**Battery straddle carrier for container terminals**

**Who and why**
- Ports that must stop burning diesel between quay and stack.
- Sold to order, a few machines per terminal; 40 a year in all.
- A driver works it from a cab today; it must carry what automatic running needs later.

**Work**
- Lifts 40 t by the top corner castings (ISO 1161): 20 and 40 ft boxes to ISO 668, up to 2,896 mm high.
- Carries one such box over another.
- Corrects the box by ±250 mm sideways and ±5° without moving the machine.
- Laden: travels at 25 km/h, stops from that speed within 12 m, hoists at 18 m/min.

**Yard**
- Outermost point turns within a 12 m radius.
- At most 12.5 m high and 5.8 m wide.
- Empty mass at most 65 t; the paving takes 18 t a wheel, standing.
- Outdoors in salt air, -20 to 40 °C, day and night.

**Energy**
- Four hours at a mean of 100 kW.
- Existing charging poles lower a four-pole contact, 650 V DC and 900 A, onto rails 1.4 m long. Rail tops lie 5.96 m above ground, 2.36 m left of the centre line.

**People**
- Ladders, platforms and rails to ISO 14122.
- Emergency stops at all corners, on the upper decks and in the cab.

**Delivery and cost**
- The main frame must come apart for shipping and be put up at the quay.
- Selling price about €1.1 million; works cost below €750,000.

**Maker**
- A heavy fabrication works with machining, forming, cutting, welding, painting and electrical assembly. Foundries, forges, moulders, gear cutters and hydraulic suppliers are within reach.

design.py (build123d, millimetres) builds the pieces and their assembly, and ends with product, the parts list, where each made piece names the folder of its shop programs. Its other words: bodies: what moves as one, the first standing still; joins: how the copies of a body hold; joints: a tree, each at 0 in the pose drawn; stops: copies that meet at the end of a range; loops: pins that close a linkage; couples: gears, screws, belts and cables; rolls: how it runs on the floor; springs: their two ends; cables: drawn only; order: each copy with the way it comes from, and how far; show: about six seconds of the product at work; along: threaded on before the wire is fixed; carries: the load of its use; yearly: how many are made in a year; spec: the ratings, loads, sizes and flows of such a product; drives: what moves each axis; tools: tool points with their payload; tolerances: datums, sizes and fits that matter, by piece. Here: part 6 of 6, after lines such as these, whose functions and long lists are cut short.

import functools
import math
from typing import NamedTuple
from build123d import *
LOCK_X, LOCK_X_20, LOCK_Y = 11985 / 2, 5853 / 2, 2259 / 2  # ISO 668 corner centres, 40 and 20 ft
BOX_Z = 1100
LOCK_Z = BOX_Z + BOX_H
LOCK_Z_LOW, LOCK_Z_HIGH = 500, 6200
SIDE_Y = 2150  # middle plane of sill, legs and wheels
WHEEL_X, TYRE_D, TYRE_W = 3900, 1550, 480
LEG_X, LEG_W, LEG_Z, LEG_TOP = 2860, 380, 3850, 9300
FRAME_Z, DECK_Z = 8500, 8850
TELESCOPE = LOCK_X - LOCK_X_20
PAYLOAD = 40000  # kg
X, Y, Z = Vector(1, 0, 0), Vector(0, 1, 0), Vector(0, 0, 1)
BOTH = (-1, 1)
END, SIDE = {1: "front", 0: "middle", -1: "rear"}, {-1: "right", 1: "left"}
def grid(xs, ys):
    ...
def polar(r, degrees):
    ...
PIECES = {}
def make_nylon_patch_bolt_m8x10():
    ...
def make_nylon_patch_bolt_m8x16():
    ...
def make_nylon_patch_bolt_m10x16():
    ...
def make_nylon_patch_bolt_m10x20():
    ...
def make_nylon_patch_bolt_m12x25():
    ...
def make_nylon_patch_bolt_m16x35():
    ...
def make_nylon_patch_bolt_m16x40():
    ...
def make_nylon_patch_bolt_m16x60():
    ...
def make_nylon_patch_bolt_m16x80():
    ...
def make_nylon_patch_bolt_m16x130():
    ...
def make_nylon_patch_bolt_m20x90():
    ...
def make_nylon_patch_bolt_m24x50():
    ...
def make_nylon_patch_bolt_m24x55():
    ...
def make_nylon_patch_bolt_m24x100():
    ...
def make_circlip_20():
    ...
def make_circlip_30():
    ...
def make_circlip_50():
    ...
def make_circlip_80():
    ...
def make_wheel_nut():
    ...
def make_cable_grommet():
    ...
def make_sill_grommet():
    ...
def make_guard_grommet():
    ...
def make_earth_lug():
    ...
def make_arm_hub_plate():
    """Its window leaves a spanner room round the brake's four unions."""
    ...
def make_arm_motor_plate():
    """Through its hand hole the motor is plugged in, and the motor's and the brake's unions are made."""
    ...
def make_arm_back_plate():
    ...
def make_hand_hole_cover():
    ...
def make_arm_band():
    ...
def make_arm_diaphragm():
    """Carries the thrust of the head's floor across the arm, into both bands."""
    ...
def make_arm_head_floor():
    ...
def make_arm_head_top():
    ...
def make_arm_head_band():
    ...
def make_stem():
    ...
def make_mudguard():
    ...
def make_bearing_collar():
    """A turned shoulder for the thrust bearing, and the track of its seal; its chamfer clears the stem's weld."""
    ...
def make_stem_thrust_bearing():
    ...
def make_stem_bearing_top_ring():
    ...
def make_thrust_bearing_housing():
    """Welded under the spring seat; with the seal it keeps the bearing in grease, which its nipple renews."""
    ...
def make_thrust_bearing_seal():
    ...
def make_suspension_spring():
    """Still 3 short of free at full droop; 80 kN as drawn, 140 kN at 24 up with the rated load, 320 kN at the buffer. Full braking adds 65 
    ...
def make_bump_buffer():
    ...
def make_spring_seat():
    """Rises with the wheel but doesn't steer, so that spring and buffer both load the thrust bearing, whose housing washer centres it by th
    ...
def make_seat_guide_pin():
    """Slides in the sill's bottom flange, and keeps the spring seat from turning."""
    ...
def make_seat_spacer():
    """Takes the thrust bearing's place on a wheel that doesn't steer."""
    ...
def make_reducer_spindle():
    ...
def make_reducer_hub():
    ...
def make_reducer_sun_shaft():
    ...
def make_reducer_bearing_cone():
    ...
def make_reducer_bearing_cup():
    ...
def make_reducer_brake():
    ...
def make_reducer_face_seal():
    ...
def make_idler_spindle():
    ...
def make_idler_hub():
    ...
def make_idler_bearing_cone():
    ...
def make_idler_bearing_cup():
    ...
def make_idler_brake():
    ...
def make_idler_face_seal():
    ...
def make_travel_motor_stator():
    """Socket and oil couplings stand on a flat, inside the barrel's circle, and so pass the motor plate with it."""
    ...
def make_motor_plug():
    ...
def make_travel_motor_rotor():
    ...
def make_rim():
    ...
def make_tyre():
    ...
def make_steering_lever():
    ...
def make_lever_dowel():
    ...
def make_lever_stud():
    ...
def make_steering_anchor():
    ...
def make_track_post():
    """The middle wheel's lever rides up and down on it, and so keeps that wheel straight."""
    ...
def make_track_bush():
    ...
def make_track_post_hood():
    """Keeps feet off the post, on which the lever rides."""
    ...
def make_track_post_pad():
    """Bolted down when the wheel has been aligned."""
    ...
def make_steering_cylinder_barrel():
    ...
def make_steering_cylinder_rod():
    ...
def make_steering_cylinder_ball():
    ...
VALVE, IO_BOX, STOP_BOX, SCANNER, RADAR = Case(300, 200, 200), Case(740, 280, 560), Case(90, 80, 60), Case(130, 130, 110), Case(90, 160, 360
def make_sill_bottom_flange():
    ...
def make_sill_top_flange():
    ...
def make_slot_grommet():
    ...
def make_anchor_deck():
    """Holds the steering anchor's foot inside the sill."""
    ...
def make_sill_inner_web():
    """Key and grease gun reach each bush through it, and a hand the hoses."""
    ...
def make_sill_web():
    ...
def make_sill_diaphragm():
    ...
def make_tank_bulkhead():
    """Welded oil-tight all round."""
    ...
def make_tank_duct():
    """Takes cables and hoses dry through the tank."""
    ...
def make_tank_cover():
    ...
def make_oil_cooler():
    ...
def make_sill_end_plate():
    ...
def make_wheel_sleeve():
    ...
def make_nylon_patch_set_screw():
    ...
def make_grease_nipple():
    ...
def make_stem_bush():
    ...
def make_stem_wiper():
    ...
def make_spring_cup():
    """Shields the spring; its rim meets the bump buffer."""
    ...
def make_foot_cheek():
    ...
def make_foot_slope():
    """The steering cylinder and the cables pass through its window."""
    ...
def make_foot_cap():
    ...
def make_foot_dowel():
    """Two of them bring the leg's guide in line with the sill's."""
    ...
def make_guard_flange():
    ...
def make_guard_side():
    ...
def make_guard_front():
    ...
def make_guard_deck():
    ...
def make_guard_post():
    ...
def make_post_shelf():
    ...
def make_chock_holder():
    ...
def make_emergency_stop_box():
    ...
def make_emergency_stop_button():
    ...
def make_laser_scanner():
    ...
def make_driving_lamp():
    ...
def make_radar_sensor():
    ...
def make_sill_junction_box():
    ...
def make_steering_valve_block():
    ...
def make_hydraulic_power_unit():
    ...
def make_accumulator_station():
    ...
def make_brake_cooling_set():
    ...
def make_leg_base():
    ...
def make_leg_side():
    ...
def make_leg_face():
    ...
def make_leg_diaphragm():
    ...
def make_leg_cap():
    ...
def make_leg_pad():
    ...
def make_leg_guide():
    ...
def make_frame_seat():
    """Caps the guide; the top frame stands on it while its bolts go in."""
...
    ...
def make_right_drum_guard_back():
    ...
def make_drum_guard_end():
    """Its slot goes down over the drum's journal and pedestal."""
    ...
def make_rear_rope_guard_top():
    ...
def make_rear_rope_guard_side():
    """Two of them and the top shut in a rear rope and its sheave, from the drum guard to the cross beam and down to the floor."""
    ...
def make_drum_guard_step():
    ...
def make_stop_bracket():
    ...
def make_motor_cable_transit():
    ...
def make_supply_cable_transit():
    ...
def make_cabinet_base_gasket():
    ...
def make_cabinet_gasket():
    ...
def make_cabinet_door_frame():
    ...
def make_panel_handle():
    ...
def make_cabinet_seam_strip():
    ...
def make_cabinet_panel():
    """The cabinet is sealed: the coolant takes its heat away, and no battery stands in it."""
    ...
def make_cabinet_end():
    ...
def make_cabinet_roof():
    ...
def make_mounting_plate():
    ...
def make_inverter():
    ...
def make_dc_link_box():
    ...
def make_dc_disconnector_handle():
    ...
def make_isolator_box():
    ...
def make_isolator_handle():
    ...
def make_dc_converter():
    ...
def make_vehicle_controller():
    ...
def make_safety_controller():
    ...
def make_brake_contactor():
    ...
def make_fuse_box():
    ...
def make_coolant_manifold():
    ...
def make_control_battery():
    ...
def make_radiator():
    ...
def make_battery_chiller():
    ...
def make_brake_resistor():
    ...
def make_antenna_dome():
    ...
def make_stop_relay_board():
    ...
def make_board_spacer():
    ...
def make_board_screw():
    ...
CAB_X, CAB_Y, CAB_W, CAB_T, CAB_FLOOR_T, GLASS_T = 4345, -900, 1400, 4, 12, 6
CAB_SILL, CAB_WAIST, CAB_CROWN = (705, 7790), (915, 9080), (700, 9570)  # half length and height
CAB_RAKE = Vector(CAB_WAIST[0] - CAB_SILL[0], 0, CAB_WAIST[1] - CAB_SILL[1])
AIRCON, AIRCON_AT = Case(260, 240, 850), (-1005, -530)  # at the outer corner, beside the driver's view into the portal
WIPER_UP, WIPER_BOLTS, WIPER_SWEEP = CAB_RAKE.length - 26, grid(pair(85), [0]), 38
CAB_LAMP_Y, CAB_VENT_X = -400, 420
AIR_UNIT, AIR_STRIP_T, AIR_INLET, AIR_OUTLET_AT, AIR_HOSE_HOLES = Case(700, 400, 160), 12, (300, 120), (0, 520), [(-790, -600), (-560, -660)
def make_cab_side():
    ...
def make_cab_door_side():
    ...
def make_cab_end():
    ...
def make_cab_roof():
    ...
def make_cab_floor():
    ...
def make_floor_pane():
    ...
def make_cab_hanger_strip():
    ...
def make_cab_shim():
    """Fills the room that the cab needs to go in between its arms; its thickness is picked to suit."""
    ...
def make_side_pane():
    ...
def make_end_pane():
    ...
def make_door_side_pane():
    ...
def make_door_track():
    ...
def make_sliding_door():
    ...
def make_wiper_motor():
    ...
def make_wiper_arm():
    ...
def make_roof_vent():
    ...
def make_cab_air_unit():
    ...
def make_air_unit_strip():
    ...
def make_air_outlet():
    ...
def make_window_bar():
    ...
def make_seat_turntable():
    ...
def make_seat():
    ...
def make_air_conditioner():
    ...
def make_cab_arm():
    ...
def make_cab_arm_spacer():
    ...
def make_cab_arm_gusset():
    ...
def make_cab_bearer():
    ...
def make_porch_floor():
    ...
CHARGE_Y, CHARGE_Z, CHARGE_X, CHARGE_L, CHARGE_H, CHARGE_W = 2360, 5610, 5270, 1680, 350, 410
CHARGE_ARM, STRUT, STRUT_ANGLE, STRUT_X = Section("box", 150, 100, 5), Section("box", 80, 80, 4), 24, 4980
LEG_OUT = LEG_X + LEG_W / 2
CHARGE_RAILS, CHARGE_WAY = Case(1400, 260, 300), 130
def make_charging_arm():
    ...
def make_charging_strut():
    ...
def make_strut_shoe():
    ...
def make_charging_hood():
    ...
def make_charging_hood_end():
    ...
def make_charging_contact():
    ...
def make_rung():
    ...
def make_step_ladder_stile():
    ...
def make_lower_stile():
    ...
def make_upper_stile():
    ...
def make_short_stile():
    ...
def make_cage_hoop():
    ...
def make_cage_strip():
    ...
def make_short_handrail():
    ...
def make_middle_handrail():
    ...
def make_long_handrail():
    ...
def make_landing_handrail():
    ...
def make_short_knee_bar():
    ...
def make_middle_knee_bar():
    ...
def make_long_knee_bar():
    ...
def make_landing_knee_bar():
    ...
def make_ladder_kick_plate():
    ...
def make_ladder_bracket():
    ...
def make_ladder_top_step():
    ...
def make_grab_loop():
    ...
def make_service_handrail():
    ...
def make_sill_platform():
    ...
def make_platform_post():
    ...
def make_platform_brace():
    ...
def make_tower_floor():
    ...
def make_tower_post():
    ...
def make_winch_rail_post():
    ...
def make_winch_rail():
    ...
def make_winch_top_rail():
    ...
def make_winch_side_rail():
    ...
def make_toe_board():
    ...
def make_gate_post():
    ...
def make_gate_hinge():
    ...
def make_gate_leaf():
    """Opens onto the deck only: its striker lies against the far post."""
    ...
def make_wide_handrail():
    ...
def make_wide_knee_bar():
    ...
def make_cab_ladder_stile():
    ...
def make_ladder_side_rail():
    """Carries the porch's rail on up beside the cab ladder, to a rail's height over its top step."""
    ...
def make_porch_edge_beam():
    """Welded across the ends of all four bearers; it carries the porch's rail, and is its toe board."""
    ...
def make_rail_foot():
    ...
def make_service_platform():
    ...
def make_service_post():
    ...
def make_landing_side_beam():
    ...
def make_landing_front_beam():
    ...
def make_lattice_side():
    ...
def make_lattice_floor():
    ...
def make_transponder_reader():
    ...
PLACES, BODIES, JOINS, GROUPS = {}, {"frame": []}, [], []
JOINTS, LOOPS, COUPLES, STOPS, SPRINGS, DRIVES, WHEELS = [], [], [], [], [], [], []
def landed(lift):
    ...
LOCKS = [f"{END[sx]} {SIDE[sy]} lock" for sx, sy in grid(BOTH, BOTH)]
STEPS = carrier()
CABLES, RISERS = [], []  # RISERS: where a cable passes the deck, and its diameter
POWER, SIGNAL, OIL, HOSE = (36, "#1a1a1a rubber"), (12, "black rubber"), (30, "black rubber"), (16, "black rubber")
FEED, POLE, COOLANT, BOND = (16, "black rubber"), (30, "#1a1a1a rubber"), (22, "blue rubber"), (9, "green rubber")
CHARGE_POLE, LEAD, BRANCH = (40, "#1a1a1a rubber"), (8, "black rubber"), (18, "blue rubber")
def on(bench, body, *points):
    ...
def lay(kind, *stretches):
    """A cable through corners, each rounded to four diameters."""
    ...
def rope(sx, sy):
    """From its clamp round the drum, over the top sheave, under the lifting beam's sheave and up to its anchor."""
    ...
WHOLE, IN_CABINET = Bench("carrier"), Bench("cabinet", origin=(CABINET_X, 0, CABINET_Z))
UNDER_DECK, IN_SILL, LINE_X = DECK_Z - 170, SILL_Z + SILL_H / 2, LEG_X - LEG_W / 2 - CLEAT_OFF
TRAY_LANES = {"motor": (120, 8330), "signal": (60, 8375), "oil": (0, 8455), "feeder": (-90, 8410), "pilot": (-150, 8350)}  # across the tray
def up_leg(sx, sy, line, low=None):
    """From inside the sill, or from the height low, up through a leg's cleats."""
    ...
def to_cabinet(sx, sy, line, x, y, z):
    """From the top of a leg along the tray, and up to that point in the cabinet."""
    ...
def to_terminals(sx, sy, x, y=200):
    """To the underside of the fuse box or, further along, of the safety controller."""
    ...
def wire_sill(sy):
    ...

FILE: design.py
def along_arm(y, off):
    """Round the outside of the folding arm, and on to the spreader's valves."""
    top, low = Vector(LINK_X, 0, LINK_TOP), Vector(LINK_X, 0, LINK_LOW)
    down, back = (ELBOW - top).normalized(), (low - ELBOW).normalized()
    upper, lower = Y * (UPPER_Y + y) + Y.cross(down) * off, Y * (LOWER_Y + y) + Y.cross(back) * off
    return (on(WHOLE, "frame", (LINE_X, -1150, TRAY_LANES["oil"][1]), (LINK_X - 150, UPPER_Y - 150 + y, LINK_TOP + 130))
            + on(WHOLE, "upper link", top + down * 400 + upper, ELBOW + down * 170 + upper)
            + on(WHOLE, "lower link", ELBOW - back * 170 + lower - Z * 230, ELBOW + back * 350 + lower, low - back * 350 + lower)
            + on(WHOLE, "spreader", (2330, -520 + y, BODY_TOP + 130), (1800, -200 + y, BODY_TOP + 130), (SPREADER_VALVES.l / 2, -200 + y, BODY_TOP + 130)))


def wire_spreader(end):
    b, boom_body, z = WHOLE.about(sx=end, sy=end), f"{END[end]} boom", BODY_TOP + 55
    x, reel = SPREADER_VALVES.l / 2, Vector(REEL_AT[0], LOCK_VALVE_AT[0], REEL_AT[1])
    arch = [(x, 0, z + 220), (x + 250, 0, z + 440), (1800, 0, z + 440), (1800, 250, z + 60)] if end < 0 else [(x, 0, z + 20), (1500, 0, z + 20)]
    lay((45, "black rubber"), on(b, "spreader", *arch, reel + (-118, -30, 115)))
    lay((22, "black rubber"), on(b, "spreader", reel - Z * 176), on(b, boom_body, (LOCK_X - END_W / 2 - LOCK_VALVE.h, reel.Y, reel.Z - 176)))
    for k in BOTH:
        y, tip = BOOM_Y + 40 + 9 * k, BODY_X + BODY_END + 9
        lay(HOSE, on(b, "spreader", (x, y, z), (tip, y, z), (tip, y, TELE_Z + 82)))
        e, port = WHOLE.about(sx=end), SHIFT_ANCHOR + SHIFT_RAM.ports[k > 0][0]
        ram = LEG_X + SHIFT_X
        lay(HOSE, on(e, "spreader", (x, -275 + 9 * k, z), (ram + 260, -275 + 9 * k, z)),
            on(e, f"{END[end]} shift barrel", (ram + 260, port, LIFT_Z), (ram + SHIFT_RAM.ports[0][1], port, LIFT_Z)))
        lock, valve = b.about((LOCK_X, LOCK_Y, LOCK_Z), sy=k), Vector(LOCK_X - END_W / 2 - 35, LOCK_VALVE_AT[0] + 35 * k, LOCK_VALVE_AT[1] + LOCK_VALVE.w / 2)
        (a, c), barrel = polar(CRANK_R, 45), f"{END[end]} {SIDE[k * end]} lock barrel"
        tips = [on(lock, barrel, *[(a - y - off, c - LOCK_RAM.span + along, LOCK_RAM_Z + up) for off, up in ((45, 420), (45, 0), (0, 0))]) for along, y in LOCK_RAM.ports]
        tips.append(on(lock, boom_body, *[(-END_W / 2 - off, LANDING_AT[1], LOCK_SWITCH_Z + up) for off, up in ((130, 420), (130, 0), (70, 0))]))
        for n, tip in enumerate(tips):
            start = valve + Y * 14 * (n - 1)
            lay((10, "black rubber"), on(b, boom_body, start, start + Z * 150, (valve.X, k * 780, valve.Z + 150)), tip)

def wire_deck():
    inverter_foot, box_foot = INVERTER_Z - INVERTER.l / 2, DC_BOX_AT[1] - DC_BOX.w / 2

    def below(x, y, z):
        return on(IN_CABINET, "frame", (x, y, z), (x, y, UNDER_DECK - CABINET_Z))

    def from_terminals(x, z, y=200):
        return to_terminals(1, 1, x, y)[:3:-1] + on(WHOLE, "frame", (CABINET_X + x, y, z))

    for sy, x in zip(BOTH, INVERTERS):
        y, low = sy * (GEARBOX_W / 2 + 300), DECK_Z - JOIST.h - 140
        lay(POWER, on(IN_CABINET, "frame", (x, -160, inverter_foot), (x, -160, low - CABINET_Z)),
            on(WHOLE, "frame", (MOTOR_X, y, low), (MOTOR_X - 520, y, low), (MOTOR_X - 520, y, WINCH_Z), (MOTOR_X - 300, y, WINCH_Z)))
        housing, face, z = WHOLE.about((HOUSING_X[sy], 0, 0), sy=sy), PACK_Y + PACK.w / 2, HOUSING_Z + PACK.h
        (power, y), (coolant, _), chiller = *HOUSING_WAYS, Vector(*CHILLER_AT) + X * 12 * sy
        poles = [(POLE, power + 16 * k, -240 + 16 * k, PACK_Y - 80 + 20 * k, below(DC_BOX_AT[0] - 150 + 50 * sy + 16 * k, 160, box_foot)[::-1]) for k in BOTH]
        level = FRAME_Z + 30 + 12 * sy
        hose = on(WHOLE, "frame", (-320, 1105, UNDER_DECK), (-320, 1105, level), (chiller.X, 1105, level), chiller + Z * level, chiller + Z * DECK_TOP)
        for kind, x, lane, row, goal in (*poles, (COOLANT, coolant, -320, PACK_Y + 80, hose)):
            lay(kind, on(housing, "frame", (x, face, z - 200), (x, y, z - 200), (x, y, FRAME_Z - 90), *[(lane - HOUSING_X[sy], 1425, level) for level in (FRAME_Z - 90, UNDER_DECK)]), goal)
            for a, c in zip(PACKS, PACKS[1:]):
                lay(kind, on(housing, "frame", (a + 290, row, z), (a + 290, row, z + 170), (c - 290, row, z + 170), (c - 290, row, z)))
        side, (x, y), brake = WHOLE.about(sy=sy), WINCH_DECK_HOLES["motor"], GEARBOX_W / 2 + HOIST_MOTOR_L + 70
        tap = HOIST_BRAKE_AT[0] - 25 + 12 * sy
        lay(SIGNAL, on(IN_CABINET, "frame", (tap, 80, HOIST_BRAKE_AT[1] - CONTACTOR.w / 2), (tap, 80, low + 40 - CABINET_Z)),
            on(side, "frame", (MOTOR_X, y + 25, low + 40), (x, y + 25, low + 40), (x, y + 25, DECK_TOP + 80), (x + 100, brake, WINCH_Z), (MOTOR_X - 215, brake, WINCH_Z)))
        for bench, wall, floor, along in ((housing, HOUSING_FRONT, HOUSING_Z, -EARTH_ALONG - 35), (IN_CABINET.about(IN_CABINET.origin, sy=sy), CABINET_W / 2, -GASKET_T, EARTH_ALONG + 35)):
            y = wall - DOOR_FRAME_T - 5.5
            lay(BOND, on(bench, "frame", (0, y, max(floor, 0) + EARTH_UP - 35), (0, y, floor + 8), (along / 2, wall - EARTH_IN, floor + 8), (along, wall - EARTH_IN, floor + 5.5)))
        for sx, (x, y) in ((1, DECK_HOLES["left"]), (-1, WINCH_DECK_HOLES["signal"])):
            tap, wall, z = -110 + 14 * sy + 7 * sx, sx * (CROSS_IN - 70), LEG_TOP + 50
            under = [(TOP_SHEAVE_X - 600, 20, low + 50), (TOP_SHEAVE_X - 600, y, low + 50)] * (sx > 0)
            lay(SIGNAL, from_terminals(tap, low + 50), on(side, "frame", *under, (x, y, low + 50), (x, y, DECK_TOP + 60), (wall, LIVE_Y[-sx], z), (sx * (LEG_X - 62), LIVE_Y[-sx], z)))
    for sx in BOTH:
        for k, (y, case) in enumerate(((-FLOODLIGHT_Y, FLOODLIGHT), (0, CAMERA), (FLOODLIGHT_Y, FLOODLIGHT))):
            lay(LEAD, from_terminals(-250 + 30 * sx + 20 * k, low - 20, 120), on(WHOLE.about(sx=sx), "frame", (TOP_SHEAVE_X - 100, y, low - 20), (LEG_X - case.w / 2, y, low - 20)))
    vehicle, safety = CONTROLLERS_AT.values()
    (x, y), stop, z = WINCH_DECK_HOLES["signal"], DECK_STOP_Y[-1], DECK_STOP_Z
    lay(SIGNAL, from_terminals(safety[0] + 70, low + 70), on(WHOLE, "frame", (x + 16, -y, low + 70), (x + 16, -y, DECK_TOP + 60), (40 - CROSS_IN, stop, DECK_TOP + 60),
                                                           (40 - CROSS_IN, stop, LEG_TOP + 60), (35 - LEG_X, stop, LEG_TOP + 160), (35 - LEG_X, stop, z - STOP_BOX.w / 2)))
    (x, y), stop = DECK_HOLES["right"], DECK_STOP_Y[1]
    lay(SIGNAL, from_terminals(safety[0] + 100, low + 70), on(WHOLE, "frame", (x - 700, 0, low + 70), (x - 700, y + 16, low + 70), (x, y + 16, low + 70), (x, y + 16, DECK_TOP + 100),
                                                    (x, stop, LEG_TOP + 60), (LEG_X - 35, stop, LEG_TOP + 160), (LEG_X - 35, stop, z - STOP_BOX.w / 2)))
    hood = Vector(CHARGE_X - CHARGE_RAILS.l / 2, CHARGE_Y, CHARGE_Z + CHARGE_ARM.h / 2 + CHARGE_WAY)
    for kind, line, dy, dz, level in ((CHARGE_POLE, "feeder", -21, 0, 0), (CHARGE_POLE, "oil", 21, 0, 45), (SIGNAL, "pilot", 0, -30, -40)):
        y, z = hood.Y + dy, hood.Z + level
        round_leg = on(WHOLE, "frame", hood + (0, dy, dz), (LEG_OUT + 500, y, hood.Z + dz), (LEG_OUT + 100, 2550, z), (LINE_X, 2550, z))
        lay(kind, round_leg, up_leg(1, 1, line, z), to_cabinet(1, 1, line, DC_BOX_AT[0] + 80 + level, 160, box_foot) if dy else to_terminals(1, 1, -245))
    x, y = DECK_HOLES["coolant"]
    face, tap = CABINET_PLATE / 2, INVERTERS[-1] + 80
    lay(COOLANT, on(IN_CABINET, "frame", (tap, -face - MANIFOLD.h, MANIFOLD_Z)), below(tap, y, MANIFOLD_Z), on(WHOLE, "frame", (x, y, UNDER_DECK), (x, y, DECK_TOP)))
    (x, y), tap = CHILLER_AT, DC_BOX_AT[0] + 255
    lay((16, "orange rubber"), on(IN_CABINET, "frame", (tap, 120, box_foot), (tap, 120, low + 100 - CABINET_Z)), on(WHOLE, "frame", (x, 120, low + 100), (x, y - 18, low + 100), (x, y - 18, DECK_TOP)))
    x, y = DECK_EARTHS[-1]
    lay(BOND, on(WHOLE, "frame", (x + 35, y, DECK_TOP + 5.5)), on(IN_CABINET, "frame", (DC_BOX_AT[0], y, 8), (DC_BOX_AT[0], y, 220), (DC_BOX_AT[0], CABINET_PLATE / 2 + DC_BOX.h, 220)))
    converter_foot = CONVERTER_AT[1] - CONVERTER.w / 2
    x = CONVERTER_AT[0] + 120
    lay(BRANCH, on(IN_CABINET, "frame", (x, -45, MANIFOLD_Z - MANIFOLD.w / 2), (x, -45, 90), (x, 90, 90), (x, 90, converter_foot)))
    for x in INVERTERS:
        lay(BRANCH, on(IN_CABINET, "frame", (x + 80, -45, MANIFOLD_Z + MANIFOLD.w / 2), (x + 80, -45, inverter_foot)))
    x, y = RESISTOR_AT
    lay(POWER, below(DC_BOX_AT[0] + 200, 160, box_foot), on(WHOLE, "frame", (x - 480, y, UNDER_DECK), (x - 480, y, DECK_TOP + 250), (x - RESISTOR.l / 2, y, DECK_TOP + 250)))
    lay(FEED, below(CONVERTER_AT[0] + 60, 100, converter_foot), on(WHOLE, "frame", (1000, 0, low), *[(*DECK_HOLES["fans"], z) for z in (low, DECK_TOP)]))
    x, y = WINCH_DECK_HOLES["signal"]
    lay(SIGNAL, from_terminals(-305, low), on(WHOLE, "frame", (x + 16, y, low), (x + 16, y, WINCH_Z), (-2230, y, WINCH_Z)))
    lane, z, floor = -TRAY_AT[1] - TRAY_LANES["signal"][0], TRAY_LANES["signal"][1], CAB_SILL[1]
    in_cab, drop, edge, under = WHOLE.about((CAB_X, CAB_Y, 0)), CROSS_OUT + 150, 25 - CAB_W / 2, floor - 100
    lay(FEED, on(in_cab, "frame", (0, 0, floor), (0, 0, under - 50), (0, edge, under - 50)), on(WHOLE, "frame", (drop, CAB_Y + edge, under - 50), (drop, CAB_Y + edge, z), (drop, lane, z)), to_terminals(1, -1, -262))
    lay(LEAD, on(in_cab, "frame", (0, -16, floor), (0, -16, floor - 60), (0, CAB_LAMP_Y + FLOODLIGHT.l / 2, floor - 60)))
    for end in BOTH:
        pivot = Vector(CAB_SILL[0] + 25, 0, floor) + CAB_RAKE.normalized() * WIPER_UP
        lay(LEAD, on(in_cab, "frame", *[(end * x, y, level) for x, y, level in ((14, 0, floor), (14, 0, under), (110, -200, under), (110, edge + 20, under), (CAB_SILL[0] + 15, edge - 40, under),
                                                                             (pivot.X, edge, pivot.Z), (pivot.X, -65, pivot.Z))]))
    y, level = CAB_Y + AIRCON_AT[1], TRAY_LANES["pilot"][1]
    lay((20, "black rubber"), on(WHOLE, "frame", (CAB_X + AIRCON_AT[0] - AIRCON.w / 2, y, level), (drop - 50, y, level), (drop - 50, -TRAY_AT[1] - TRAY_LANES["pilot"][0], level)),
        to_cabinet(1, -1, "pilot", CONVERTER_AT[0] - 40, 100, converter_foot))
    (x, y), inside, ceiling = *AIR_HOSE_HOLES, CAB_CROWN[1] - 100
    lay((24, "black rubber"), on(in_cab, "frame", (AIRCON_AT[0] + AIRCON.w / 2, y, floor + 150), (x, y, floor + 150), (x, y, floor - 150), (*inside, floor - 150), (*inside, floor + 80),
                                 (30 - CAB_SILL[0], inside[1], floor + 260), (60 - CAB_WAIST[0], inside[1], CAB_WAIST[1] - 30), (40 - CAB_CROWN[0], -600, ceiling), (0, -250, ceiling),
                                 (CAB_VENT_X - AIR_UNIT.w / 2, -250, ceiling)))  # both refrigerant hoses, the drain and the air unit's lead in one sleeve
    x, y = BEACON_AT[0] - BEACON.w / 2, BEACON_AT[1]
    lay(SIGNAL, on(WHOLE, "frame", (x, y, LEG_TOP + 80), (x - 70, y, LEG_TOP + 80), (x - 70, y, LEG_TOP - 100), (-LEG_OUT - 20, y, LEG_TOP - 300), (-LEG_OUT - 20, y, z),
                   (-LEG_OUT - 20, lane, z)), to_terminals(-1, -1, -150))
    top = CABINET_H - 35
    for k, x in enumerate(INVERTERS):
        tap = DC_BOX_AT[0] + 70 * (k - 3)
        lay((22, "orange rubber"), on(IN_CABINET, "frame", (tap, 235, DC_BOX_AT[1] + DC_BOX.w / 2), (tap, 235, top), (x, -160, top), (x, -160, INVERTER_Z + INVERTER.l / 2)))

    def jumper(kind, a, b, y=320):
        lay(kind, on(IN_CABINET, "frame", a, (a[0], y, a[2]), (b[0], y, b[2]), b))

    def front(at, case, dx=0, dz=0):
        return at[0] + dx, face + case.h, at[1] + dz

    plugs = {name: (BOARD_AT[0] - x, face + STANDOFF_H + BOARD_T, BOARD_AT[1] + y) for name, (x, y) in BOARD_PLUGS.items()}
    jumper((12, "orange rubber"), front(DC_BOX_AT, DC_BOX, 200), front(CONVERTER_AT, CONVERTER, -130), 340)
    for dx in (-60, -20):  # plus and minus, 50 mm2 each
        jumper(FEED, front(CONVERTER_AT, CONVERTER, dx, 95), front(FUSE_BOX_AT, FUSE_BOX, dx, -85))
    first, second = CONTACTORS_AT
    loads = ((LEAD, -120, front(vehicle, CONTROLLER, 0, -85)), (LEAD, 40, front(safety, CONTROLLER, 0, -85)), (LEAD, 80, plugs.pop("J1")), (SIGNAL, 120, front(first, CONTACTOR, -30, -20)))
    for k, (kind, dx, load) in enumerate(loads):
        jumper(kind, front(FUSE_BOX_AT, FUSE_BOX, dx, -85), load, 250 + 15 * k)
    jumper(SIGNAL, front(first, CONTACTOR, 30, -20), front(second, CONTACTOR, -30, -20), 180)
    for k, (plug, at) in enumerate(zip(("J6", "J8"), CONTACTORS_AT)):
        jumper(LEAD, plugs.pop(plug), front(at, CONTACTOR, -30, 20), 200 + 12 * k)
        jumper(LEAD, front(at, CONTACTOR, 30, 20), front(safety, CONTROLLER, 60 * k, 85), 230 + 12 * k)
    for k, at in enumerate((HOIST_BRAKE_AT, PARKING_BRAKE_AT)):  # each is fed through the stop circuit's pair, and its mirror contact is read back
        jumper(SIGNAL, front(second, CONTACTOR, 14 + 16 * k, -20), front(at, CONTACTOR, -30, -20), 160)
        jumper(LEAD, front(at, CONTACTOR, 30, 20), front(safety, CONTROLLER, 50 + 40 * k, -85), 190 + 12 * k)
    jumper(LEAD, front(vehicle, CONTROLLER, 60, -85), front(PARKING_BRAKE_AT, CONTACTOR, -30, 20), 380)
    relays, coil = [(x - 60, -face - INVERTER.h, INVERTER_Z - 220) for x in INVERTERS[:2]], front(HOIST_BRAKE_AT, CONTACTOR, -30, 20)
    for near, (x, y, z), lane in ((front(vehicle, CONTROLLER, -60, -85), relays[0], 400), (coil, relays[1], 420)):  # the hoist brake contactor's coil, through both hoist inverters' brake relays
        lay(LEAD, on(IN_CABINET, "frame", near, (near[0], lane, near[2]), (near[0], lane, top), (x, -330, top), (x, -330, z), (x, y, z)))
    jumper(LEAD, *[(x + 30, y, z) for x, y, z in relays], -290)
    for dx, source in ((120, front(safety, CONTROLLER, -60, -85)), (-200, front(vehicle, CONTROLLER, -110))):  # the main contactors' coils, and the box's CAN
        jumper(LEAD, source, front(DC_BOX_AT, DC_BOX, dx, 90), 360)
    jumper(LEAD, front(vehicle, CONTROLLER, 110), front(safety, CONTROLLER, -110), 150)
    for at, side in ((vehicle, -1), (safety, 1)):  # CAN and stop button cores, on from the fuse box's terminals
        jumper(SIGNAL, front(FUSE_BOX_AT, FUSE_BOX, 120 * side, 85), front(at, CONTROLLER, -100 * side, 85), 170)
    for k, plug in enumerate(plugs.values()):
        jumper(LEAD, plug, front(safety, CONTROLLER, 112, 30 * (k - 2)), 110 + 12 * k)
    lay(LEAD, on(IN_CABINET, "frame", (vehicle[0] - CONTROLLER.l / 2, 40, vehicle[1] + 60), (DOME_AT[0], 40, vehicle[1] + 60), (DOME_AT[0], 40, top), (*DOME_AT, top), (*DOME_AT, CABINET_H + SKIN)))
    bus = [(x, -face - INVERTER.h, INVERTER_Z + 220) for x in INVERTERS]
    lay(LEAD, on(IN_CABINET, "frame", (safety[0], 40, safety[1] + CONTROLLER.w / 2), (safety[0], 40, top), (0, -290, top), (0, -290, bus[3][2]), bus[3]))
    for a, c in zip(bus, bus[1:]):
        jumper(LEAD, (a[0] + 60, *a[1:]), (c[0] - 60, *c[1:]), -290)
    (x, y), wall, z = DECK_HOLES["battery"], LV_BATTERIES[0][1] - LV_BATTERY.w / 2, DECK_TOP + 110
    lay(FEED, on(WHOLE, "frame", (x - 100, wall, z + 70), (x - 100, wall - 70, z + 70), (x + 100, wall - 70, z + 70), (x + 100, wall, z + 70)))
    switch, outlet = Vector(*ISOLATOR_AT, z), ISOLATOR_AT[0] + ISOLATOR.l / 2
    lay(FEED, on(WHOLE, "frame", (switch.X, wall, z), switch + Y * (ISOLATOR.w / 2)))
    for k, start in zip(BOTH, ([(outlet, y, z)], [(x + 160, wall, z), (x + 160, y, z)])):
        lay(FEED, on(WHOLE, "frame", *start, (x + 12 * k, y, z), (x + 12 * k, y, UNDER_DECK)), below(CONVERTER_AT[0] - 100 + 15 * k, 100, converter_foot)[::-1])
    lay(LEAD, from_terminals(safety[0] + 40, UNDER_DECK + 50), on(WHOLE, "frame", (x, y + 20, UNDER_DECK + 50), (x, y + 20, z - 40), (outlet, y + 20, z - 40)))


for end, side in grid(BOTH, BOTH):
    rope(end, side)
lay(OIL, wire_sill(-1), wire_sill(1)[::-1])
for end in BOTH:
    wire_spreader(end)
lay(SIGNAL, to_terminals(1, -1, -200)[:0:-1], on(WHOLE, "frame", (2300, -1300, TRAY_LANES["signal"][1])), along_arm(23, 50))
wire_deck()


def steered(angle):
    """All four corner wheels aim at one centre, abreast of the middle wheels; angle is the inner wheels'."""
    outer = math.degrees(math.atan2(WHEEL_X * math.tan(math.radians(angle)), WHEEL_X + 2 * SIDE_Y * math.tan(math.radians(angle))))
    return {f"{END[sx]} {SIDE[sy]} stem": sx * round(angle if sy > 0 else outer, 1) for sx, sy in grid(BOTH, BOTH)}


def copies(name, piece):
    return [place * piece for place in PLACES[name]]


if __name__ == "__main__":
    assembly = Compound(children=[
        *copies("Nylon patch bolt M8x10", make_nylon_patch_bolt_m8x10()),  # Nylon patch bolt M8x10
        *copies("Nylon patch bolt M8x16", make_nylon_patch_bolt_m8x16()),  # Nylon patch bolt M8x16
        *copies("Nylon patch bolt M10x16", make_nylon_patch_bolt_m10x16()),  # Nylon patch bolt M10x16
        *copies("Nylon patch bolt M10x20", make_nylon_patch_bolt_m10x20()),  # Nylon patch bolt M10x20
        *copies("Nylon patch bolt M12x25", make_nylon_patch_bolt_m12x25()),  # Nylon patch bolt M12x25
        *copies("Nylon patch bolt M16x35", make_nylon_patch_bolt_m16x35()),  # Nylon patch bolt M16x35
        *copies("Nylon patch bolt M16x40", make_nylon_patch_bolt_m16x40()),  # Nylon patch bolt M16x40
        *copies("Nylon patch bolt M16x60", make_nylon_patch_bolt_m16x60()),  # Nylon patch bolt M16x60
        *copies("Nylon patch bolt M16x80", make_nylon_patch_bolt_m16x80()),  # Nylon patch bolt M16x80
        *copies("Nylon patch bolt M16x130", make_nylon_patch_bolt_m16x130()),  # Nylon patch bolt M16x130
        *copies("Nylon patch bolt M20x90", make_nylon_patch_bolt_m20x90()),  # Nylon patch bolt M20x90
        *copies("Nylon patch bolt M24x50", make_nylon_patch_bolt_m24x50()),  # Nylon patch bolt M24x50
        *copies("Nylon patch bolt M24x55", make_nylon_patch_bolt_m24x55()),  # Nylon patch bolt M24x55
        *copies("Nylon patch bolt M24x100", make_nylon_patch_bolt_m24x100()),  # Nylon patch bolt M24x100
        *copies("Circlip 20", make_circlip_20()),  # Circlip 20
        *copies("Circlip 30", make_circlip_30()),  # Circlip 30
        *copies("Circlip 50", make_circlip_50()),  # Circlip 50
        *copies("Circlip 80", make_circlip_80()),  # Circlip 80
        *copies("Wheel nut", make_wheel_nut()),  # Wheel nut
        *copies("Cable grommet", make_cable_grommet()),  # Cable grommet
        *copies("Sill grommet", make_sill_grommet()),  # Sill grommet
        *copies("Guard grommet", make_guard_grommet()),  # Guard grommet
        *copies("Earth lug", make_earth_lug()),  # Earth lug
        *copies("Arm hub plate", make_arm_hub_plate()),  # Arm hub plate
        *copies("Arm motor plate", make_arm_motor_plate()),  # Arm motor plate
        *copies("Arm back plate", make_arm_back_plate()),  # Arm back plate
        *copies("Hand hole cover", make_hand_hole_cover()),  # Hand hole cover
        *copies("Arm band", make_arm_band()),  # Arm band
        *copies("Arm diaphragm", make_arm_diaphragm()),  # Arm diaphragm
        *copies("Arm head floor", make_arm_head_floor()),  # Arm head floor
        *copies("Arm head top", make_arm_head_top()),  # Arm head top
        *copies("Arm head band", make_arm_head_band()),  # Arm head band
        *copies("Stem", make_stem()),  # Stem
        *copies("Mudguard", make_mudguard()),  # Mudguard
        *copies("Bearing collar", make_bearing_collar()),  # Bearing collar
        *copies("Stem thrust bearing", make_stem_thrust_bearing()),  # Stem thrust bearing
        *copies("Stem bearing top ring", make_stem_bearing_top_ring()),  # Stem bearing top ring
        *copies("Thrust bearing housing", make_thrust_bearing_housing()),  # Thrust bearing housing
        *copies("Thrust bearing seal", make_thrust_bearing_seal()),  # Thrust bearing seal
        *copies("Suspension spring", make_suspension_spring()),  # Suspension spring
        *copies("Bump buffer", make_bump_buffer()),  # Bump buffer
        *copies("Spring seat", make_spring_seat()),  # Spring seat
        *copies("Seat guide pin", make_seat_guide_pin()),  # Seat guide pin
        *copies("Seat spacer", make_seat_spacer()),  # Seat spacer
        *copies("Reducer spindle", make_reducer_spindle()),  # Reducer spindle
        *copies("Reducer hub", make_reducer_hub()),  # Reducer hub
        *copies("Reducer sun shaft", make_reducer_sun_shaft()),  # Reducer sun shaft
        *copies("Reducer bearing cone", make_reducer_bearing_cone()),  # Reducer bearing cone
        *copies("Reducer bearing cup", make_reducer_bearing_cup()),  # Reducer bearing cup
        *copies("Reducer brake", make_reducer_brake()),  # Reducer brake
        *copies("Reducer face seal", make_reducer_face_seal()),  # Reducer face seal
        *copies("Idler spindle", make_idler_spindle()),  # Idler spindle
        *copies("Idler hub", make_idler_hub()),  # Idler hub
        *copies("Idler bearing cone", make_idler_bearing_cone()),  # Idler bearing cone
        *copies("Idler bearing cup", make_idler_bearing_cup()),  # Idler bearing cup
        *copies("Idler brake", make_idler_brake()),  # Idler brake
        *copies("Idler face seal", make_idler_face_seal()),  # Idler face seal
        *copies("Travel motor stator", make_travel_motor_stator()),  # Travel motor stator
        *copies("Motor plug", make_motor_plug()),  # Motor plug
        *copies("Travel motor rotor", make_travel_motor_rotor()),  # Travel motor rotor
        *copies("Rim", make_rim()),  # Rim
        *copies("Tyre", make_tyre()),  # Tyre
        *copies("Steering lever", make_steering_lever()),  # Steering lever
        *copies("Lever dowel", make_lever_dowel()),  # Lever dowel
        *copies("Lever stud", make_lever_stud()),  # Lever stud
        *copies("Steering anchor", make_steering_anchor()),  # Steering anchor
        *copies("Track post", make_track_post()),  # Track post
        *copies("Track bush", make_track_bush()),  # Track bush
        *copies("Track post hood", make_track_post_hood()),  # Track post hood
        *copies("Track post pad", make_track_post_pad()),  # Track post pad
        *copies("Steering cylinder barrel", make_steering_cylinder_barrel()),  # Steering cylinder barrel
        *copies("Steering cylinder rod", make_steering_cylinder_rod()),  # Steering cylinder rod
        *copies("Steering cylinder ball", make_steering_cylinder_ball()),  # Steering cylinder ball
        *copies("Sill bottom flange", make_sill_bottom_flange()),  # Sill bottom flange
        *copies("Sill top flange", make_sill_top_flange()),  # Sill top flange
        *copies("Slot grommet", make_slot_grommet()),  # Slot grommet
        *copies("Anchor deck", make_anchor_deck()),  # Anchor deck
        *copies("Sill inner web", make_sill_inner_web()),  # Sill inner web
        *copies("Sill web", make_sill_web()),  # Sill web
        *copies("Sill diaphragm", make_sill_diaphragm()),  # Sill diaphragm
        *copies("Tank bulkhead", make_tank_bulkhead()),  # Tank bulkhead
        *copies("Tank duct", make_tank_duct()),  # Tank duct
        *copies("Tank cover", make_tank_cover()),  # Tank cover
        *copies("Oil cooler", make_oil_cooler()),  # Oil cooler
        *copies("Sill end plate", make_sill_end_plate()),  # Sill end plate
        *copies("Wheel sleeve", make_wheel_sleeve()),  # Wheel sleeve
        *copies("Nylon patch set screw", make_nylon_patch_set_screw()),  # Nylon patch set screw
        *copies("Grease nipple", make_grease_nipple()),  # Grease nipple
        *copies("Stem bush", make_stem_bush()),  # Stem bush
        *copies("Stem wiper", make_stem_wiper()),  # Stem wiper
        *copies("Spring cup", make_spring_cup()),  # Spring cup
        *copies("Foot cheek", make_foot_cheek()),  # Foot cheek
        *copies("Foot slope", make_foot_slope()),  # Foot slope
        *copies("Foot cap", make_foot_cap()),  # Foot cap
        *copies("Foot dowel", make_foot_dowel()),  # Foot dowel
        *copies("Guard flange", make_guard_flange()),  # Guard flange
        *copies("Guard side", make_guard_side()),  # Guard side
        *copies("Guard front", make_guard_front()),  # Guard front
        *copies("Guard deck", make_guard_deck()),  # Guard deck
        *copies("Guard post", make_guard_post()),  # Guard post
        *copies("Post shelf", make_post_shelf()),  # Post shelf
        *copies("Chock holder", make_chock_holder()),  # Chock holder
        *copies("Emergency stop box", make_emergency_stop_box()),  # Emergency stop box
        *copies("Emergency stop button", make_emergency_stop_button()),  # Emergency stop button
        *copies("Laser scanner", make_laser_scanner()),  # Laser scanner
        *copies("Driving lamp", make_driving_lamp()),  # Driving lamp
        *copies("Radar sensor", make_radar_sensor()),  # Radar sensor
        *copies("Sill junction box", make_sill_junction_box()),  # Sill junction box
        *copies("Steering valve block", make_steering_valve_block()),  # Steering valve block
        *copies("Hydraulic power unit", make_hydraulic_power_unit()),  # Hydraulic power unit
        *copies("Accumulator station", make_accumulator_station()),  # Accumulator station
        *copies("Brake cooling set", make_brake_cooling_set()),  # Brake cooling set
        *copies("Leg base", make_leg_base()),  # Leg base
        *copies("Leg side", make_leg_side()),  # Leg side
        *copies("Leg face", make_leg_face()),  # Leg face
        *copies("Leg diaphragm", make_leg_diaphragm()),  # Leg diaphragm
        *copies("Leg cap", make_leg_cap()),  # Leg cap
        *copies("Leg pad", make_leg_pad()),  # Leg pad
        *copies("Leg guide", make_leg_guide()),  # Leg guide
        *copies("Frame seat", make_frame_seat()),  # Frame seat
        *copies("Frame shim", make_frame_shim()),  # Frame shim
        *copies("Sill guide", make_sill_guide()),  # Sill guide
        *copies("Cable clamp", make_cable_clamp()),  # Cable clamp
        *copies("Cross beam bottom flange", make_cross_beam_bottom_flange()),  # Cross beam bottom flange
        *copies("Cross beam top flange", make_cross_beam_top_flange()),  # Cross beam top flange
        *copies("Cross beam web", make_cross_beam_web()),  # Cross beam web
        *copies("Cross beam sheave web", make_cross_beam_sheave_web()),  # Cross beam sheave web
        *copies("Cross beam stiffener", make_cross_beam_stiffener()),  # Cross beam stiffener
        *copies("Cross beam diaphragm", make_cross_beam_diaphragm()),  # Cross beam diaphragm
        *copies("Cross beam end plate", make_cross_beam_end_plate()),  # Cross beam end plate
        *copies("Side beam", make_side_beam()),  # Side beam
        *copies("Joist", make_joist()),  # Joist
        *copies("Cable tray", make_cable_tray()),  # Cable tray
        *copies("Beacon shelf", make_beacon_shelf()),  # Beacon shelf
        *copies("Beacon", make_beacon()),  # Beacon
        *copies("Floodlight", make_floodlight()),  # Floodlight
        *copies("Camera", make_camera()),  # Camera
        *copies("Winch bed", make_winch_bed()),  # Winch bed
        *copies("Hoist gearbox case", make_hoist_gearbox_case()),  # Hoist gearbox case
        *copies("Hoist gearbox output", make_hoist_gearbox_output()),  # Hoist gearbox output
        *copies("Hoist gearbox layshaft", make_hoist_gearbox_layshaft()),  # Hoist gearbox layshaft
        *copies("Hoist gearbox input", make_hoist_gearbox_input()),  # Hoist gearbox input
        *copies("Hoist motor stator", make_hoist_motor_stator()),  # Hoist motor stator
        *copies("Hoist motor rotor", make_hoist_motor_rotor()),  # Hoist motor rotor
        *copies("Hoist motor brake", make_hoist_motor_brake()),  # Hoist motor brake
        *copies("Drum", make_drum()),  # Drum
        *copies("Left grooved shell", make_left_grooved_shell()),  # Left grooved shell
        *copies("Right grooved shell", make_right_grooved_shell()),  # Right grooved shell
        *copies("Rope clamp", make_rope_clamp()),  # Rope clamp
        *copies("Drum flange", make_drum_flange()),  # Drum flange
        *copies("Drum drive flange", make_drum_drive_flange()),  # Drum drive flange
        *copies("Drum coupling hub", make_drum_coupling_hub()),  # Drum coupling hub
        *copies("Drum coupling sleeve", make_drum_coupling_sleeve()),  # Drum coupling sleeve
        *copies("Drum journal", make_drum_journal()),  # Drum journal
        *copies("Drum bearing housing", make_drum_bearing_housing()),  # Drum bearing housing
        *copies("Drum bearing inner ring", make_drum_bearing_inner_ring()),  # Drum bearing inner ring
        *copies("Pedestal", make_pedestal()),  # Pedestal
        *copies("Pedestal foot", make_pedestal_foot()),  # Pedestal foot
        *copies("Pedestal top", make_pedestal_top()),  # Pedestal top
        *copies("Sheave", make_sheave()),  # Sheave
        *copies("Sheave bearing inner ring", make_sheave_bearing_inner_ring()),  # Sheave bearing inner ring
        *copies("Sheave pin", make_sheave_pin()),  # Sheave pin
        *copies("Top sheave cheek", make_top_sheave_cheek()),  # Top sheave cheek
        *copies("Front sheave cheek", make_front_sheave_cheek()),  # Front sheave cheek
        *copies("Rope keeper", make_rope_keeper()),  # Rope keeper
        *copies("Rope anchor", make_rope_anchor()),  # Rope anchor
        *copies("Guide shim", make_guide_shim()),  # Guide shim
        *copies("Slide shim", make_slide_shim()),  # Slide shim
        *copies("Guide pad", make_guide_pad()),  # Guide pad
        *copies("Slide pad", make_slide_pad()),  # Slide pad
        *copies("Gauge pad", make_gauge_pad()),  # Gauge pad
        *copies("Shift pad", make_shift_pad()),  # Shift pad
        *copies("Shift pad keeper", make_shift_pad_keeper()),  # Shift pad keeper
        *copies("Lifting beam", make_lifting_beam()),  # Lifting beam
        *copies("Shoe back", make_shoe_back()),  # Shoe back
        *copies("Shoe cheek", make_shoe_cheek()),  # Shoe cheek
        *copies("Pad holder", make_pad_holder()),  # Pad holder
        *copies("Shoe pad", make_shoe_pad()),  # Shoe pad
        *copies("Beam sheave cheek", make_beam_sheave_cheek()),  # Beam sheave cheek
        *copies("Beam lug", make_beam_lug()),  # Beam lug
        *copies("Carriage lug", make_carriage_lug()),  # Carriage lug
        *copies("Carriage floor", make_carriage_floor()),  # Carriage floor
        *copies("Carriage side", make_carriage_side()),  # Carriage side
        *copies("Carriage top", make_carriage_top()),  # Carriage top
        *copies("Shift cylinder barrel", make_shift_cylinder_barrel()),  # Shift cylinder barrel
        *copies("Shift cylinder rod", make_shift_cylinder_rod()),  # Shift cylinder rod
        *copies("Shift pin", make_shift_pin()),  # Shift pin
        *copies("Hanger link", make_hanger_link()),  # Hanger link
        *copies("Hanger bearing ring", make_hanger_bearing_ring()),  # Hanger bearing ring
        *copies("Hanger bearing ball", make_hanger_bearing_ball()),  # Hanger bearing ball
        *copies("Hanger spacer", make_hanger_spacer()),  # Hanger spacer

        *copies("Upper hanger lug", make_upper_hanger_lug()),  # Upper hanger lug
        *copies("Lower hanger lug", make_lower_hanger_lug()),  # Lower hanger lug
        *copies("Hanger pin", make_hanger_pin()),  # Hanger pin
        *copies("King pin", make_king_pin()),  # King pin
        *copies("Swing buffer", make_swing_buffer()),  # Swing buffer
        *copies("Spreader bottom flange", make_spreader_bottom_flange()),  # Spreader bottom flange
        *copies("Spreader top flange", make_spreader_top_flange()),  # Spreader top flange
        *copies("Pad doubler", make_pad_doubler()),  # Pad doubler
        *copies("Wear strip", make_wear_strip()),  # Wear strip
        *copies("Spreader web", make_spreader_web()),  # Spreader web
        *copies("Spreader spine", make_spreader_spine()),  # Spreader spine
        *copies("Spreader mouth", make_spreader_mouth()),  # Spreader mouth
        *copies("Nose rib", make_nose_rib()),  # Nose rib
        *copies("Nose plate", make_nose_plate()),  # Nose plate
        *copies("Lifting eye", make_lifting_eye()),  # Lifting eye
        *copies("Centre housing side", make_centre_housing_side()),  # Centre housing side
        *copies("Centre housing top", make_centre_housing_top()),  # Centre housing top
        *copies("Centre housing face", make_centre_housing_face()),  # Centre housing face
        *copies("Spreader valve station", make_spreader_valve_station()),  # Spreader valve station
        *copies("Hose reel", make_hose_reel()),  # Hose reel
        *copies("Boom boss", make_boom_boss()),  # Boom boss
        *copies("Boom flange", make_boom_flange()),  # Boom flange
        *copies("Boom web", make_boom_web()),  # Boom web
        *copies("Telescope cylinder barrel", make_telescope_cylinder_barrel()),  # Telescope cylinder barrel
        *copies("Telescope cylinder rod", make_telescope_cylinder_rod()),  # Telescope cylinder rod
        *copies("Boom pin", make_boom_pin()),  # Boom pin
        *copies("End beam web", make_end_beam_web()),  # End beam web
        *copies("Twistlock valve", make_twistlock_valve()),  # Twistlock valve
        *copies("End beam floor", make_end_beam_floor()),  # End beam floor
        *copies("End beam diaphragm", make_end_beam_diaphragm()),  # End beam diaphragm
        *copies("End beam cover", make_end_beam_cover()),  # End beam cover
        *copies("Corner plate", make_corner_plate()),  # Corner plate
        *copies("Twistlock", make_twistlock()),  # Twistlock
        *copies("Twistlock sleeve", make_twistlock_sleeve()),  # Twistlock sleeve
        *copies("Twistlock housing", make_twistlock_housing()),  # Twistlock housing
        *copies("Centring ring", make_centring_ring()),  # Centring ring
        *copies("Twistlock thrust bearing", make_twistlock_thrust_bearing()),  # Twistlock thrust bearing
        *copies("Twistlock bearing cup", make_twistlock_bearing_cup()),  # Twistlock bearing cup
        *copies("Twistlock nut", make_twistlock_nut()),  # Twistlock nut
        *copies("Twistlock crank", make_twistlock_crank()),  # Twistlock crank
        *copies("Crank washer", make_crank_washer()),  # Crank washer
        *copies("Crank stud", make_crank_stud()),  # Crank stud
        *copies("Lock cylinder post", make_lock_cylinder_post()),  # Lock cylinder post
        *copies("Lock cylinder barrel", make_lock_cylinder_barrel()),  # Lock cylinder barrel
        *copies("Lock cylinder rod", make_lock_cylinder_rod()),  # Lock cylinder rod
        *copies("Lock cylinder ball", make_lock_cylinder_ball()),  # Lock cylinder ball
        *copies("Landing pin", make_landing_pin()),  # Landing pin
        *copies("Landing pin guide", make_landing_pin_guide()),  # Landing pin guide
        *copies("Landing spring", make_landing_spring()),  # Landing spring
        *copies("Blocking collar", make_blocking_collar()),  # Blocking collar
        *copies("Landing sensor", make_landing_sensor()),  # Landing sensor
        *copies("Folding arm link", make_folding_arm_link()),  # Folding arm link
        *copies("Link bush", make_link_bush()),  # Link bush
        *copies("Upper link lug", make_upper_link_lug()),  # Upper link lug
        *copies("Lower link lug", make_lower_link_lug()),  # Lower link lug
        *copies("Link bracket", make_link_bracket()),  # Link bracket
        *copies("Link bracket post", make_link_bracket_post()),  # Link bracket post
        *copies("Link pin", make_link_pin()),  # Link pin
        *copies("Elbow pin", make_elbow_pin()),  # Elbow pin
        *copies("Container", make_container()),  # Container
        *copies("Outrigger", make_outrigger()),  # Outrigger
        *copies("Battery shelf", make_battery_shelf()),  # Battery shelf
        *copies("Battery pack", make_battery_pack()),  # Battery pack
        *copies("Housing back", make_housing_back()),  # Housing back
        *copies("Housing end", make_housing_end()),  # Housing end
        *copies("Housing door frame", make_housing_door_frame()),  # Housing door frame
        *copies("Housing foot", make_housing_foot()),  # Housing foot
        *copies("Housing roof", make_housing_roof()),  # Housing roof
        *copies("Housing panel", make_housing_panel()),  # Housing panel
        *copies("Housing gasket", make_housing_gasket()),  # Housing gasket
        *copies("Roof seam strip", make_roof_seam_strip()),  # Roof seam strip
        *copies("Name board", make_name_board()),  # Name board
        *copies("Number board", make_number_board()),  # Number board
        *copies("Deck", make_deck()),  # Deck
        *copies("Winch deck", make_winch_deck()),  # Winch deck
        *copies("Rope guard", make_rope_guard()),  # Rope guard
        *copies("Guard foot", make_guard_foot()),  # Guard foot
        *copies("Drum guard front", make_drum_guard_front()),  # Drum guard front
        *copies("Drum guard back", make_drum_guard_back()),  # Drum guard back
        *copies("Right drum guard back", make_right_drum_guard_back()),  # Right drum guard back
        *copies("Drum guard end", make_drum_guard_end()),  # Drum guard end
        *copies("Rear rope guard top", make_rear_rope_guard_top()),  # Rear rope guard top
        *copies("Rear rope guard side", make_rear_rope_guard_side()),  # Rear rope guard side
        *copies("Drum guard step", make_drum_guard_step()),  # Drum guard step
        *copies("Stop bracket", make_stop_bracket()),  # Stop bracket
        *copies("Motor cable transit", make_motor_cable_transit()),  # Motor cable transit
        *copies("Supply cable transit", make_supply_cable_transit()),  # Supply cable transit
        *copies("Cabinet base gasket", make_cabinet_base_gasket()),  # Cabinet base gasket
        *copies("Cabinet gasket", make_cabinet_gasket()),  # Cabinet gasket
        *copies("Cabinet door frame", make_cabinet_door_frame()),  # Cabinet door frame
        *copies("Panel handle", make_panel_handle()),  # Panel handle
        *copies("Cabinet seam strip", make_cabinet_seam_strip()),  # Cabinet seam strip
        *copies("Cabinet panel", make_cabinet_panel()),  # Cabinet panel
        *copies("Cabinet end", make_cabinet_end()),  # Cabinet end
        *copies("Cabinet roof", make_cabinet_roof()),  # Cabinet roof
        *copies("Mounting plate", make_mounting_plate()),  # Mounting plate
        *copies("Inverter", make_inverter()),  # Inverter
        *copies("DC link box", make_dc_link_box()),  # DC link box
        *copies("DC disconnector handle", make_dc_disconnector_handle()),  # DC disconnector handle
        *copies("Isolator box", make_isolator_box()),  # Isolator box
        *copies("Isolator handle", make_isolator_handle()),  # Isolator handle
        *copies("DC converter", make_dc_converter()),  # DC converter
        *copies("Vehicle controller", make_vehicle_controller()),  # Vehicle controller
        *copies("Safety controller", make_safety_controller()),  # Safety controller
        *copies("Brake contactor", make_brake_contactor()),  # Brake contactor
        *copies("Fuse box", make_fuse_box()),  # Fuse box
        *copies("Coolant manifold", make_coolant_manifold()),  # Coolant manifold
        *copies("Control battery", make_control_battery()),  # Control battery
        *copies("Radiator", make_radiator()),  # Radiator
        *copies("Battery chiller", make_battery_chiller()),  # Battery chiller
        *copies("Brake resistor", make_brake_resistor()),  # Brake resistor
        *copies("Antenna dome", make_antenna_dome()),  # Antenna dome
        *copies("Stop relay board", make_stop_relay_board()),  # Stop relay board
        *copies("Board spacer", make_board_spacer()),  # Board spacer
        *copies("Board screw", make_board_screw()),  # Board screw
        *copies("Cab side", make_cab_side()),  # Cab side
        *copies("Cab door side", make_cab_door_side()),  # Cab door side
        *copies("Cab end", make_cab_end()),  # Cab end
        *copies("Cab roof", make_cab_roof()),  # Cab roof
        *copies("Cab floor", make_cab_floor()),  # Cab floor
        *copies("Floor pane", make_floor_pane()),  # Floor pane
        *copies("Cab hanger strip", make_cab_hanger_strip()),  # Cab hanger strip
        *copies("Cab shim", make_cab_shim()),  # Cab shim
        *copies("Side pane", make_side_pane()),  # Side pane
        *copies("End pane", make_end_pane()),  # End pane
        *copies("Door side pane", make_door_side_pane()),  # Door side pane
        *copies("Door track", make_door_track()),  # Door track
        *copies("Sliding door", make_sliding_door()),  # Sliding door
        *copies("Wiper motor", make_wiper_motor()),  # Wiper motor
        *copies("Wiper arm", make_wiper_arm()),  # Wiper arm
        *copies("Roof vent", make_roof_vent()),  # Roof vent
        *copies("Cab air unit", make_cab_air_unit()),  # Cab air unit
        *copies("Air unit strip", make_air_unit_strip()),  # Air unit strip
        *copies("Air outlet", make_air_outlet()),  # Air outlet
        *copies("Window bar", make_window_bar()),  # Window bar
        *copies("Seat turntable", make_seat_turntable()),  # Seat turntable
        *copies("Seat", make_seat()),  # Seat
        *copies("Air conditioner", make_air_conditioner()),  # Air conditioner
        *copies("Cab arm", make_cab_arm()),  # Cab arm
        *copies("Cab arm spacer", make_cab_arm_spacer()),  # Cab arm spacer
        *copies("Cab arm gusset", make_cab_arm_gusset()),  # Cab arm gusset
        *copies("Cab bearer", make_cab_bearer()),  # Cab bearer
        *copies("Porch floor", make_porch_floor()),  # Porch floor
        *copies("Charging arm", make_charging_arm()),  # Charging arm
        *copies("Charging strut", make_charging_strut()),  # Charging strut
        *copies("Strut shoe", make_strut_shoe()),  # Strut shoe
        *copies("Charging hood", make_charging_hood()),  # Charging hood
        *copies("Charging hood end", make_charging_hood_end()),  # Charging hood end
        *copies("Charging contact", make_charging_contact()),  # Charging contact
        *copies("Rung", make_rung()),  # Rung
        *copies("Step ladder stile", make_step_ladder_stile()),  # Step ladder stile
        *copies("Lower stile", make_lower_stile()),  # Lower stile
        *copies("Upper stile", make_upper_stile()),  # Upper stile
        *copies("Short stile", make_short_stile()),  # Short stile
        *copies("Cage hoop", make_cage_hoop()),  # Cage hoop
        *copies("Cage strip", make_cage_strip()),  # Cage strip
        *copies("Short handrail", make_short_handrail()),  # Short handrail
        *copies("Middle handrail", make_middle_handrail()),  # Middle handrail
        *copies("Long handrail", make_long_handrail()),  # Long handrail
        *copies("Landing handrail", make_landing_handrail()),  # Landing handrail
        *copies("Short knee bar", make_short_knee_bar()),  # Short knee bar
        *copies("Middle knee bar", make_middle_knee_bar()),  # Middle knee bar
        *copies("Long knee bar", make_long_knee_bar()),  # Long knee bar
        *copies("Landing knee bar", make_landing_knee_bar()),  # Landing knee bar
        *copies("Ladder kick plate", make_ladder_kick_plate()),  # Ladder kick plate
        *copies("Ladder bracket", make_ladder_bracket()),  # Ladder bracket
        *copies("Ladder top step", make_ladder_top_step()),  # Ladder top step
        *copies("Grab loop", make_grab_loop()),  # Grab loop
        *copies("Service handrail", make_service_handrail()),  # Service handrail
        *copies("Sill platform", make_sill_platform()),  # Sill platform
        *copies("Platform post", make_platform_post()),  # Platform post
        *copies("Platform brace", make_platform_brace()),  # Platform brace
        *copies("Tower floor", make_tower_floor()),  # Tower floor
        *copies("Tower post", make_tower_post()),  # Tower post
        *copies("Winch rail post", make_winch_rail_post()),  # Winch rail post
        *copies("Winch rail", make_winch_rail()),  # Winch rail
        *copies("Winch top rail", make_winch_top_rail()),  # Winch top rail
        *copies("Winch side rail", make_winch_side_rail()),  # Winch side rail
        *copies("Toe board", make_toe_board()),  # Toe board
        *copies("Gate post", make_gate_post()),  # Gate post
        *copies("Gate hinge", make_gate_hinge()),  # Gate hinge
        *copies("Gate leaf", make_gate_leaf()),  # Gate leaf
        *copies("Wide handrail", make_wide_handrail()),  # Wide handrail
        *copies("Wide knee bar", make_wide_knee_bar()),  # Wide knee bar
        *copies("Cab ladder stile", make_cab_ladder_stile()),  # Cab ladder stile
        *copies("Ladder side rail", make_ladder_side_rail()),  # Ladder side rail
        *copies("Porch edge beam", make_porch_edge_beam()),  # Porch edge beam
        *copies("Rail foot", make_rail_foot()),  # Rail foot
        *copies("Service platform", make_service_platform()),  # Service platform
        *copies("Service post", make_service_post()),  # Service post
        *copies("Landing side beam", make_landing_side_beam()),  # Landing side beam
        *copies("Landing front beam", make_landing_front_beam()),  # Landing front beam
        *copies("Lattice side", make_lattice_side()),  # Lattice side
        *copies("Lattice floor", make_lattice_floor()),  # Lattice floor
        *copies("Transponder reader", make_transponder_reader()),  # Transponder reader
    ])

product = {
    "name": "Six-wheeled battery straddle carrier",
    "yearly": 40,

    "pieces": PIECES,
    "bodies": BODIES,
    "joins": JOINS,  # welds are MAG fillet and corner welds
    "joints": JOINTS,
    "stops": STOPS,
    "loops": LOOPS,
    "couples": COUPLES,
    "springs": SPRINGS,
    "drives": DRIVES,
    "rolls": {"along": X, "wheels": WHEELS},
    "tools": [{"on": "Spreader bottom flange-1", "at": [0, 0, BODY_FLOOR - BODY_FLANGE], "payload_kg": PAYLOAD}],
    "carries": [{"on": [f"Twistlock-{k + 1}" for k in range(len(LOCKS))], "newtons": PAYLOAD * 9.81}],
    # 650 V DC, unearthed and watched by an insulation monitor, 700 A peak driving and 900 A charging: eight battery packs in two groups of four in parallel (450 A a group on
    #   240 mm2 a pole, good for 620 A at 40 C, with the BMS pair) and the charging contact (500 mm2 a pole, good for 985 A at 40 C, and a pilot and earth cable), through
    #   the DC link box's fuses, precharge and contactors. Seven inverters of 450 A peak feed the two hoist motors (230 A peak), the four travel motors (320 A peak) and
    #   the pump motor (110 A). Each motor's screened 3 x 70 mm2 cable has an earth core; its resolver or encoder pairs are drawn inside it
    #   The DC link box also feeds the battery chiller (15 A) and, by its chopper, the brake resistor. Box, cabinet and both battery housings are bonded by bolts of their own.
    # 24 V DC, 310 A, of which 265 are taken: the DC converter, backed by two 12 V batteries in series that stand in the open. Its fused outputs feed the air conditioner
    #   with the cab's air unit (62 A, fuse 80), the radiator (38 A, fuse 50) and the fuse box (165 A, fuse 200, on 50 mm2 a pole, good for 230 A).
    #   The fuse box has one fuse for each lead that leaves it: each sill junction box (30 A, on the right 38 with the oil cooler; fuse 40 and 50, 10 mm2: steering and service
    #   brake valves, stroke encoders, cooling pumps, driving lamps, scanners, radar, transponder reader, each fused again in that box), the cab (30 A, fuse 40, 10 mm2:
    #   station, heated panes, wipers, floodlight), the spreader (15 A, fuse 20, 4 mm2), the brake contactors (23 A, fuse 30, 6 mm2), each floodlight (3 A, fuse 5, 1.5 mm2),
    #   each camera and load cell, the hoist encoder, the beacon and the stop relay board (fuses of 2 A), and each controller (6 A, fuse 10, 1.5 mm2).
    #   The CAN and stop button cores of these cables pass its terminals to the controllers, which carry no field current.
    # Isolation: the DC link box's disconnector parts both poles of the packs ahead of the main contactors, and the isolator on the deck the 24 V batteries' plus lead; each
    #   takes a padlock. The isolator's auxiliary contact, on an input of the safety controller, first stops the drives and drops the main contactors, and with them the converter.
    # Stop circuit: the seven stop buttons (four corners, deck, winch bay, cab) lie in two pulse-tested channels of the safety controller, which latches a stop until it is reset
    #   in the cab. Its two output contacts, on J2 and J3, hold the board's force-guided relays. Each relay feeds one safe stop input of the inverters (J5, J7), which hold
    #   the load for 0.3 s while the brakes close, and the coil of one of the first two brake contactors (J6, J8). These two, in series, only permit a release and lift no brake.
    #   The controller reads back each relay's break contact (J4) and all four contactors' mirror contacts, drops the channels in turn at every reset, and stays off if one
    #   has stuck. The main contactors (4 A) hang on a delayed two-channel output of the safety controller, so the link is live or charging with every brake set.
    # Hoist brakes (10 A each): the third brake contactor. Its coil is fed by the vehicle controller's hoist command through the brake relays of both hoist inverters in series,
    #   which close only when the link is charged, the motor has its flux and holding torque is proved. At rest it drops, and the torque is taken off once the brakes hold.
    # Parking brakes (a release valve of 1.5 A a sill): the fourth brake contactor, on an output of the vehicle controller that needs the driver's switch, service brake
    #   pressure, ready travel inverters and no charging pilot. A start or a reset leaves the third and the fourth open.
    # Oil, 180 bar, 190 l/min, of which steering at full speed takes 160: from the tank in the right sill through the pump unit to the accumulators, both valve blocks and, along
    #   the folding arm, the spreader; back through the oil cooler (7 kW at 35 K, for a mean loss of about 6) and the filter. Every cylinder has holding valves on its barrel.
    #   Each wheel has one hose that applies its service brake, and one that holds its parking brake off. Cooling oil: from each sill's set to its brakes and on to the travel
    #   motors. Coolant: one loop from the radiator to the manifold, and from there through the seven inverters and the converter side by side; another at 25 C from
    #   the chiller through the packs. Flow and return are drawn as one hose
    "cables": CABLES,
    "order": GROUPS + STEPS,  # grommets go in where their way is open; in the shop each frame is welded and painted first
    "tolerances": {
        "together": [["Stem", "Steering lever"], ["Foot cap", "Leg base"]],
        "Drum journal": {"general": "ISO 2768-mK", "features": [{"at": [50.01, 0, 80], "size": "js6"}]},
    },
    "show": [
        {"move": {"hoist": LOCK_Z_HIGH - LOCK_Z, "roll": 3000}, "seconds": 1.6},
        {"move": {**steered(30), "seat swivel": -90}, "seconds": 0.6},
        {"move": {**steered(0), "front shift": 150, "rear shift": -150}, "seconds": 0.7},
        {"move": {"hoist": -BOX_Z, "front shift": 0, "rear shift": 0, "seat swivel": 0}, "seconds": 1.5},
        {"move": {"hoist": -BOX_Z - LANDING_GAP, "load": -LANDING_GAP, **landed(LANDING_GAP)}, "seconds": 0.2},
        {"move": dict.fromkeys(LOCKS, 90), "seconds": 0.4},
        {"move": {"hoist": -BOX_Z, "load": 0, **landed(0)}, "seconds": 0.2},
        {"move": {"hoist": 0, "load": BOX_Z}, "seconds": 0.8},
        {"move": {"front telescope": -TELESCOPE, "rear telescope": -TELESCOPE}, "seconds": 1.2},
    ],
    "spec": {
        "grams": 50e6,
        "volts": 650, "watts": 100000, "run_hours": 4, "use": "vehicle, outdoor", "celsius": [-20, 40],  # watts: the mean over a shift
    },
}
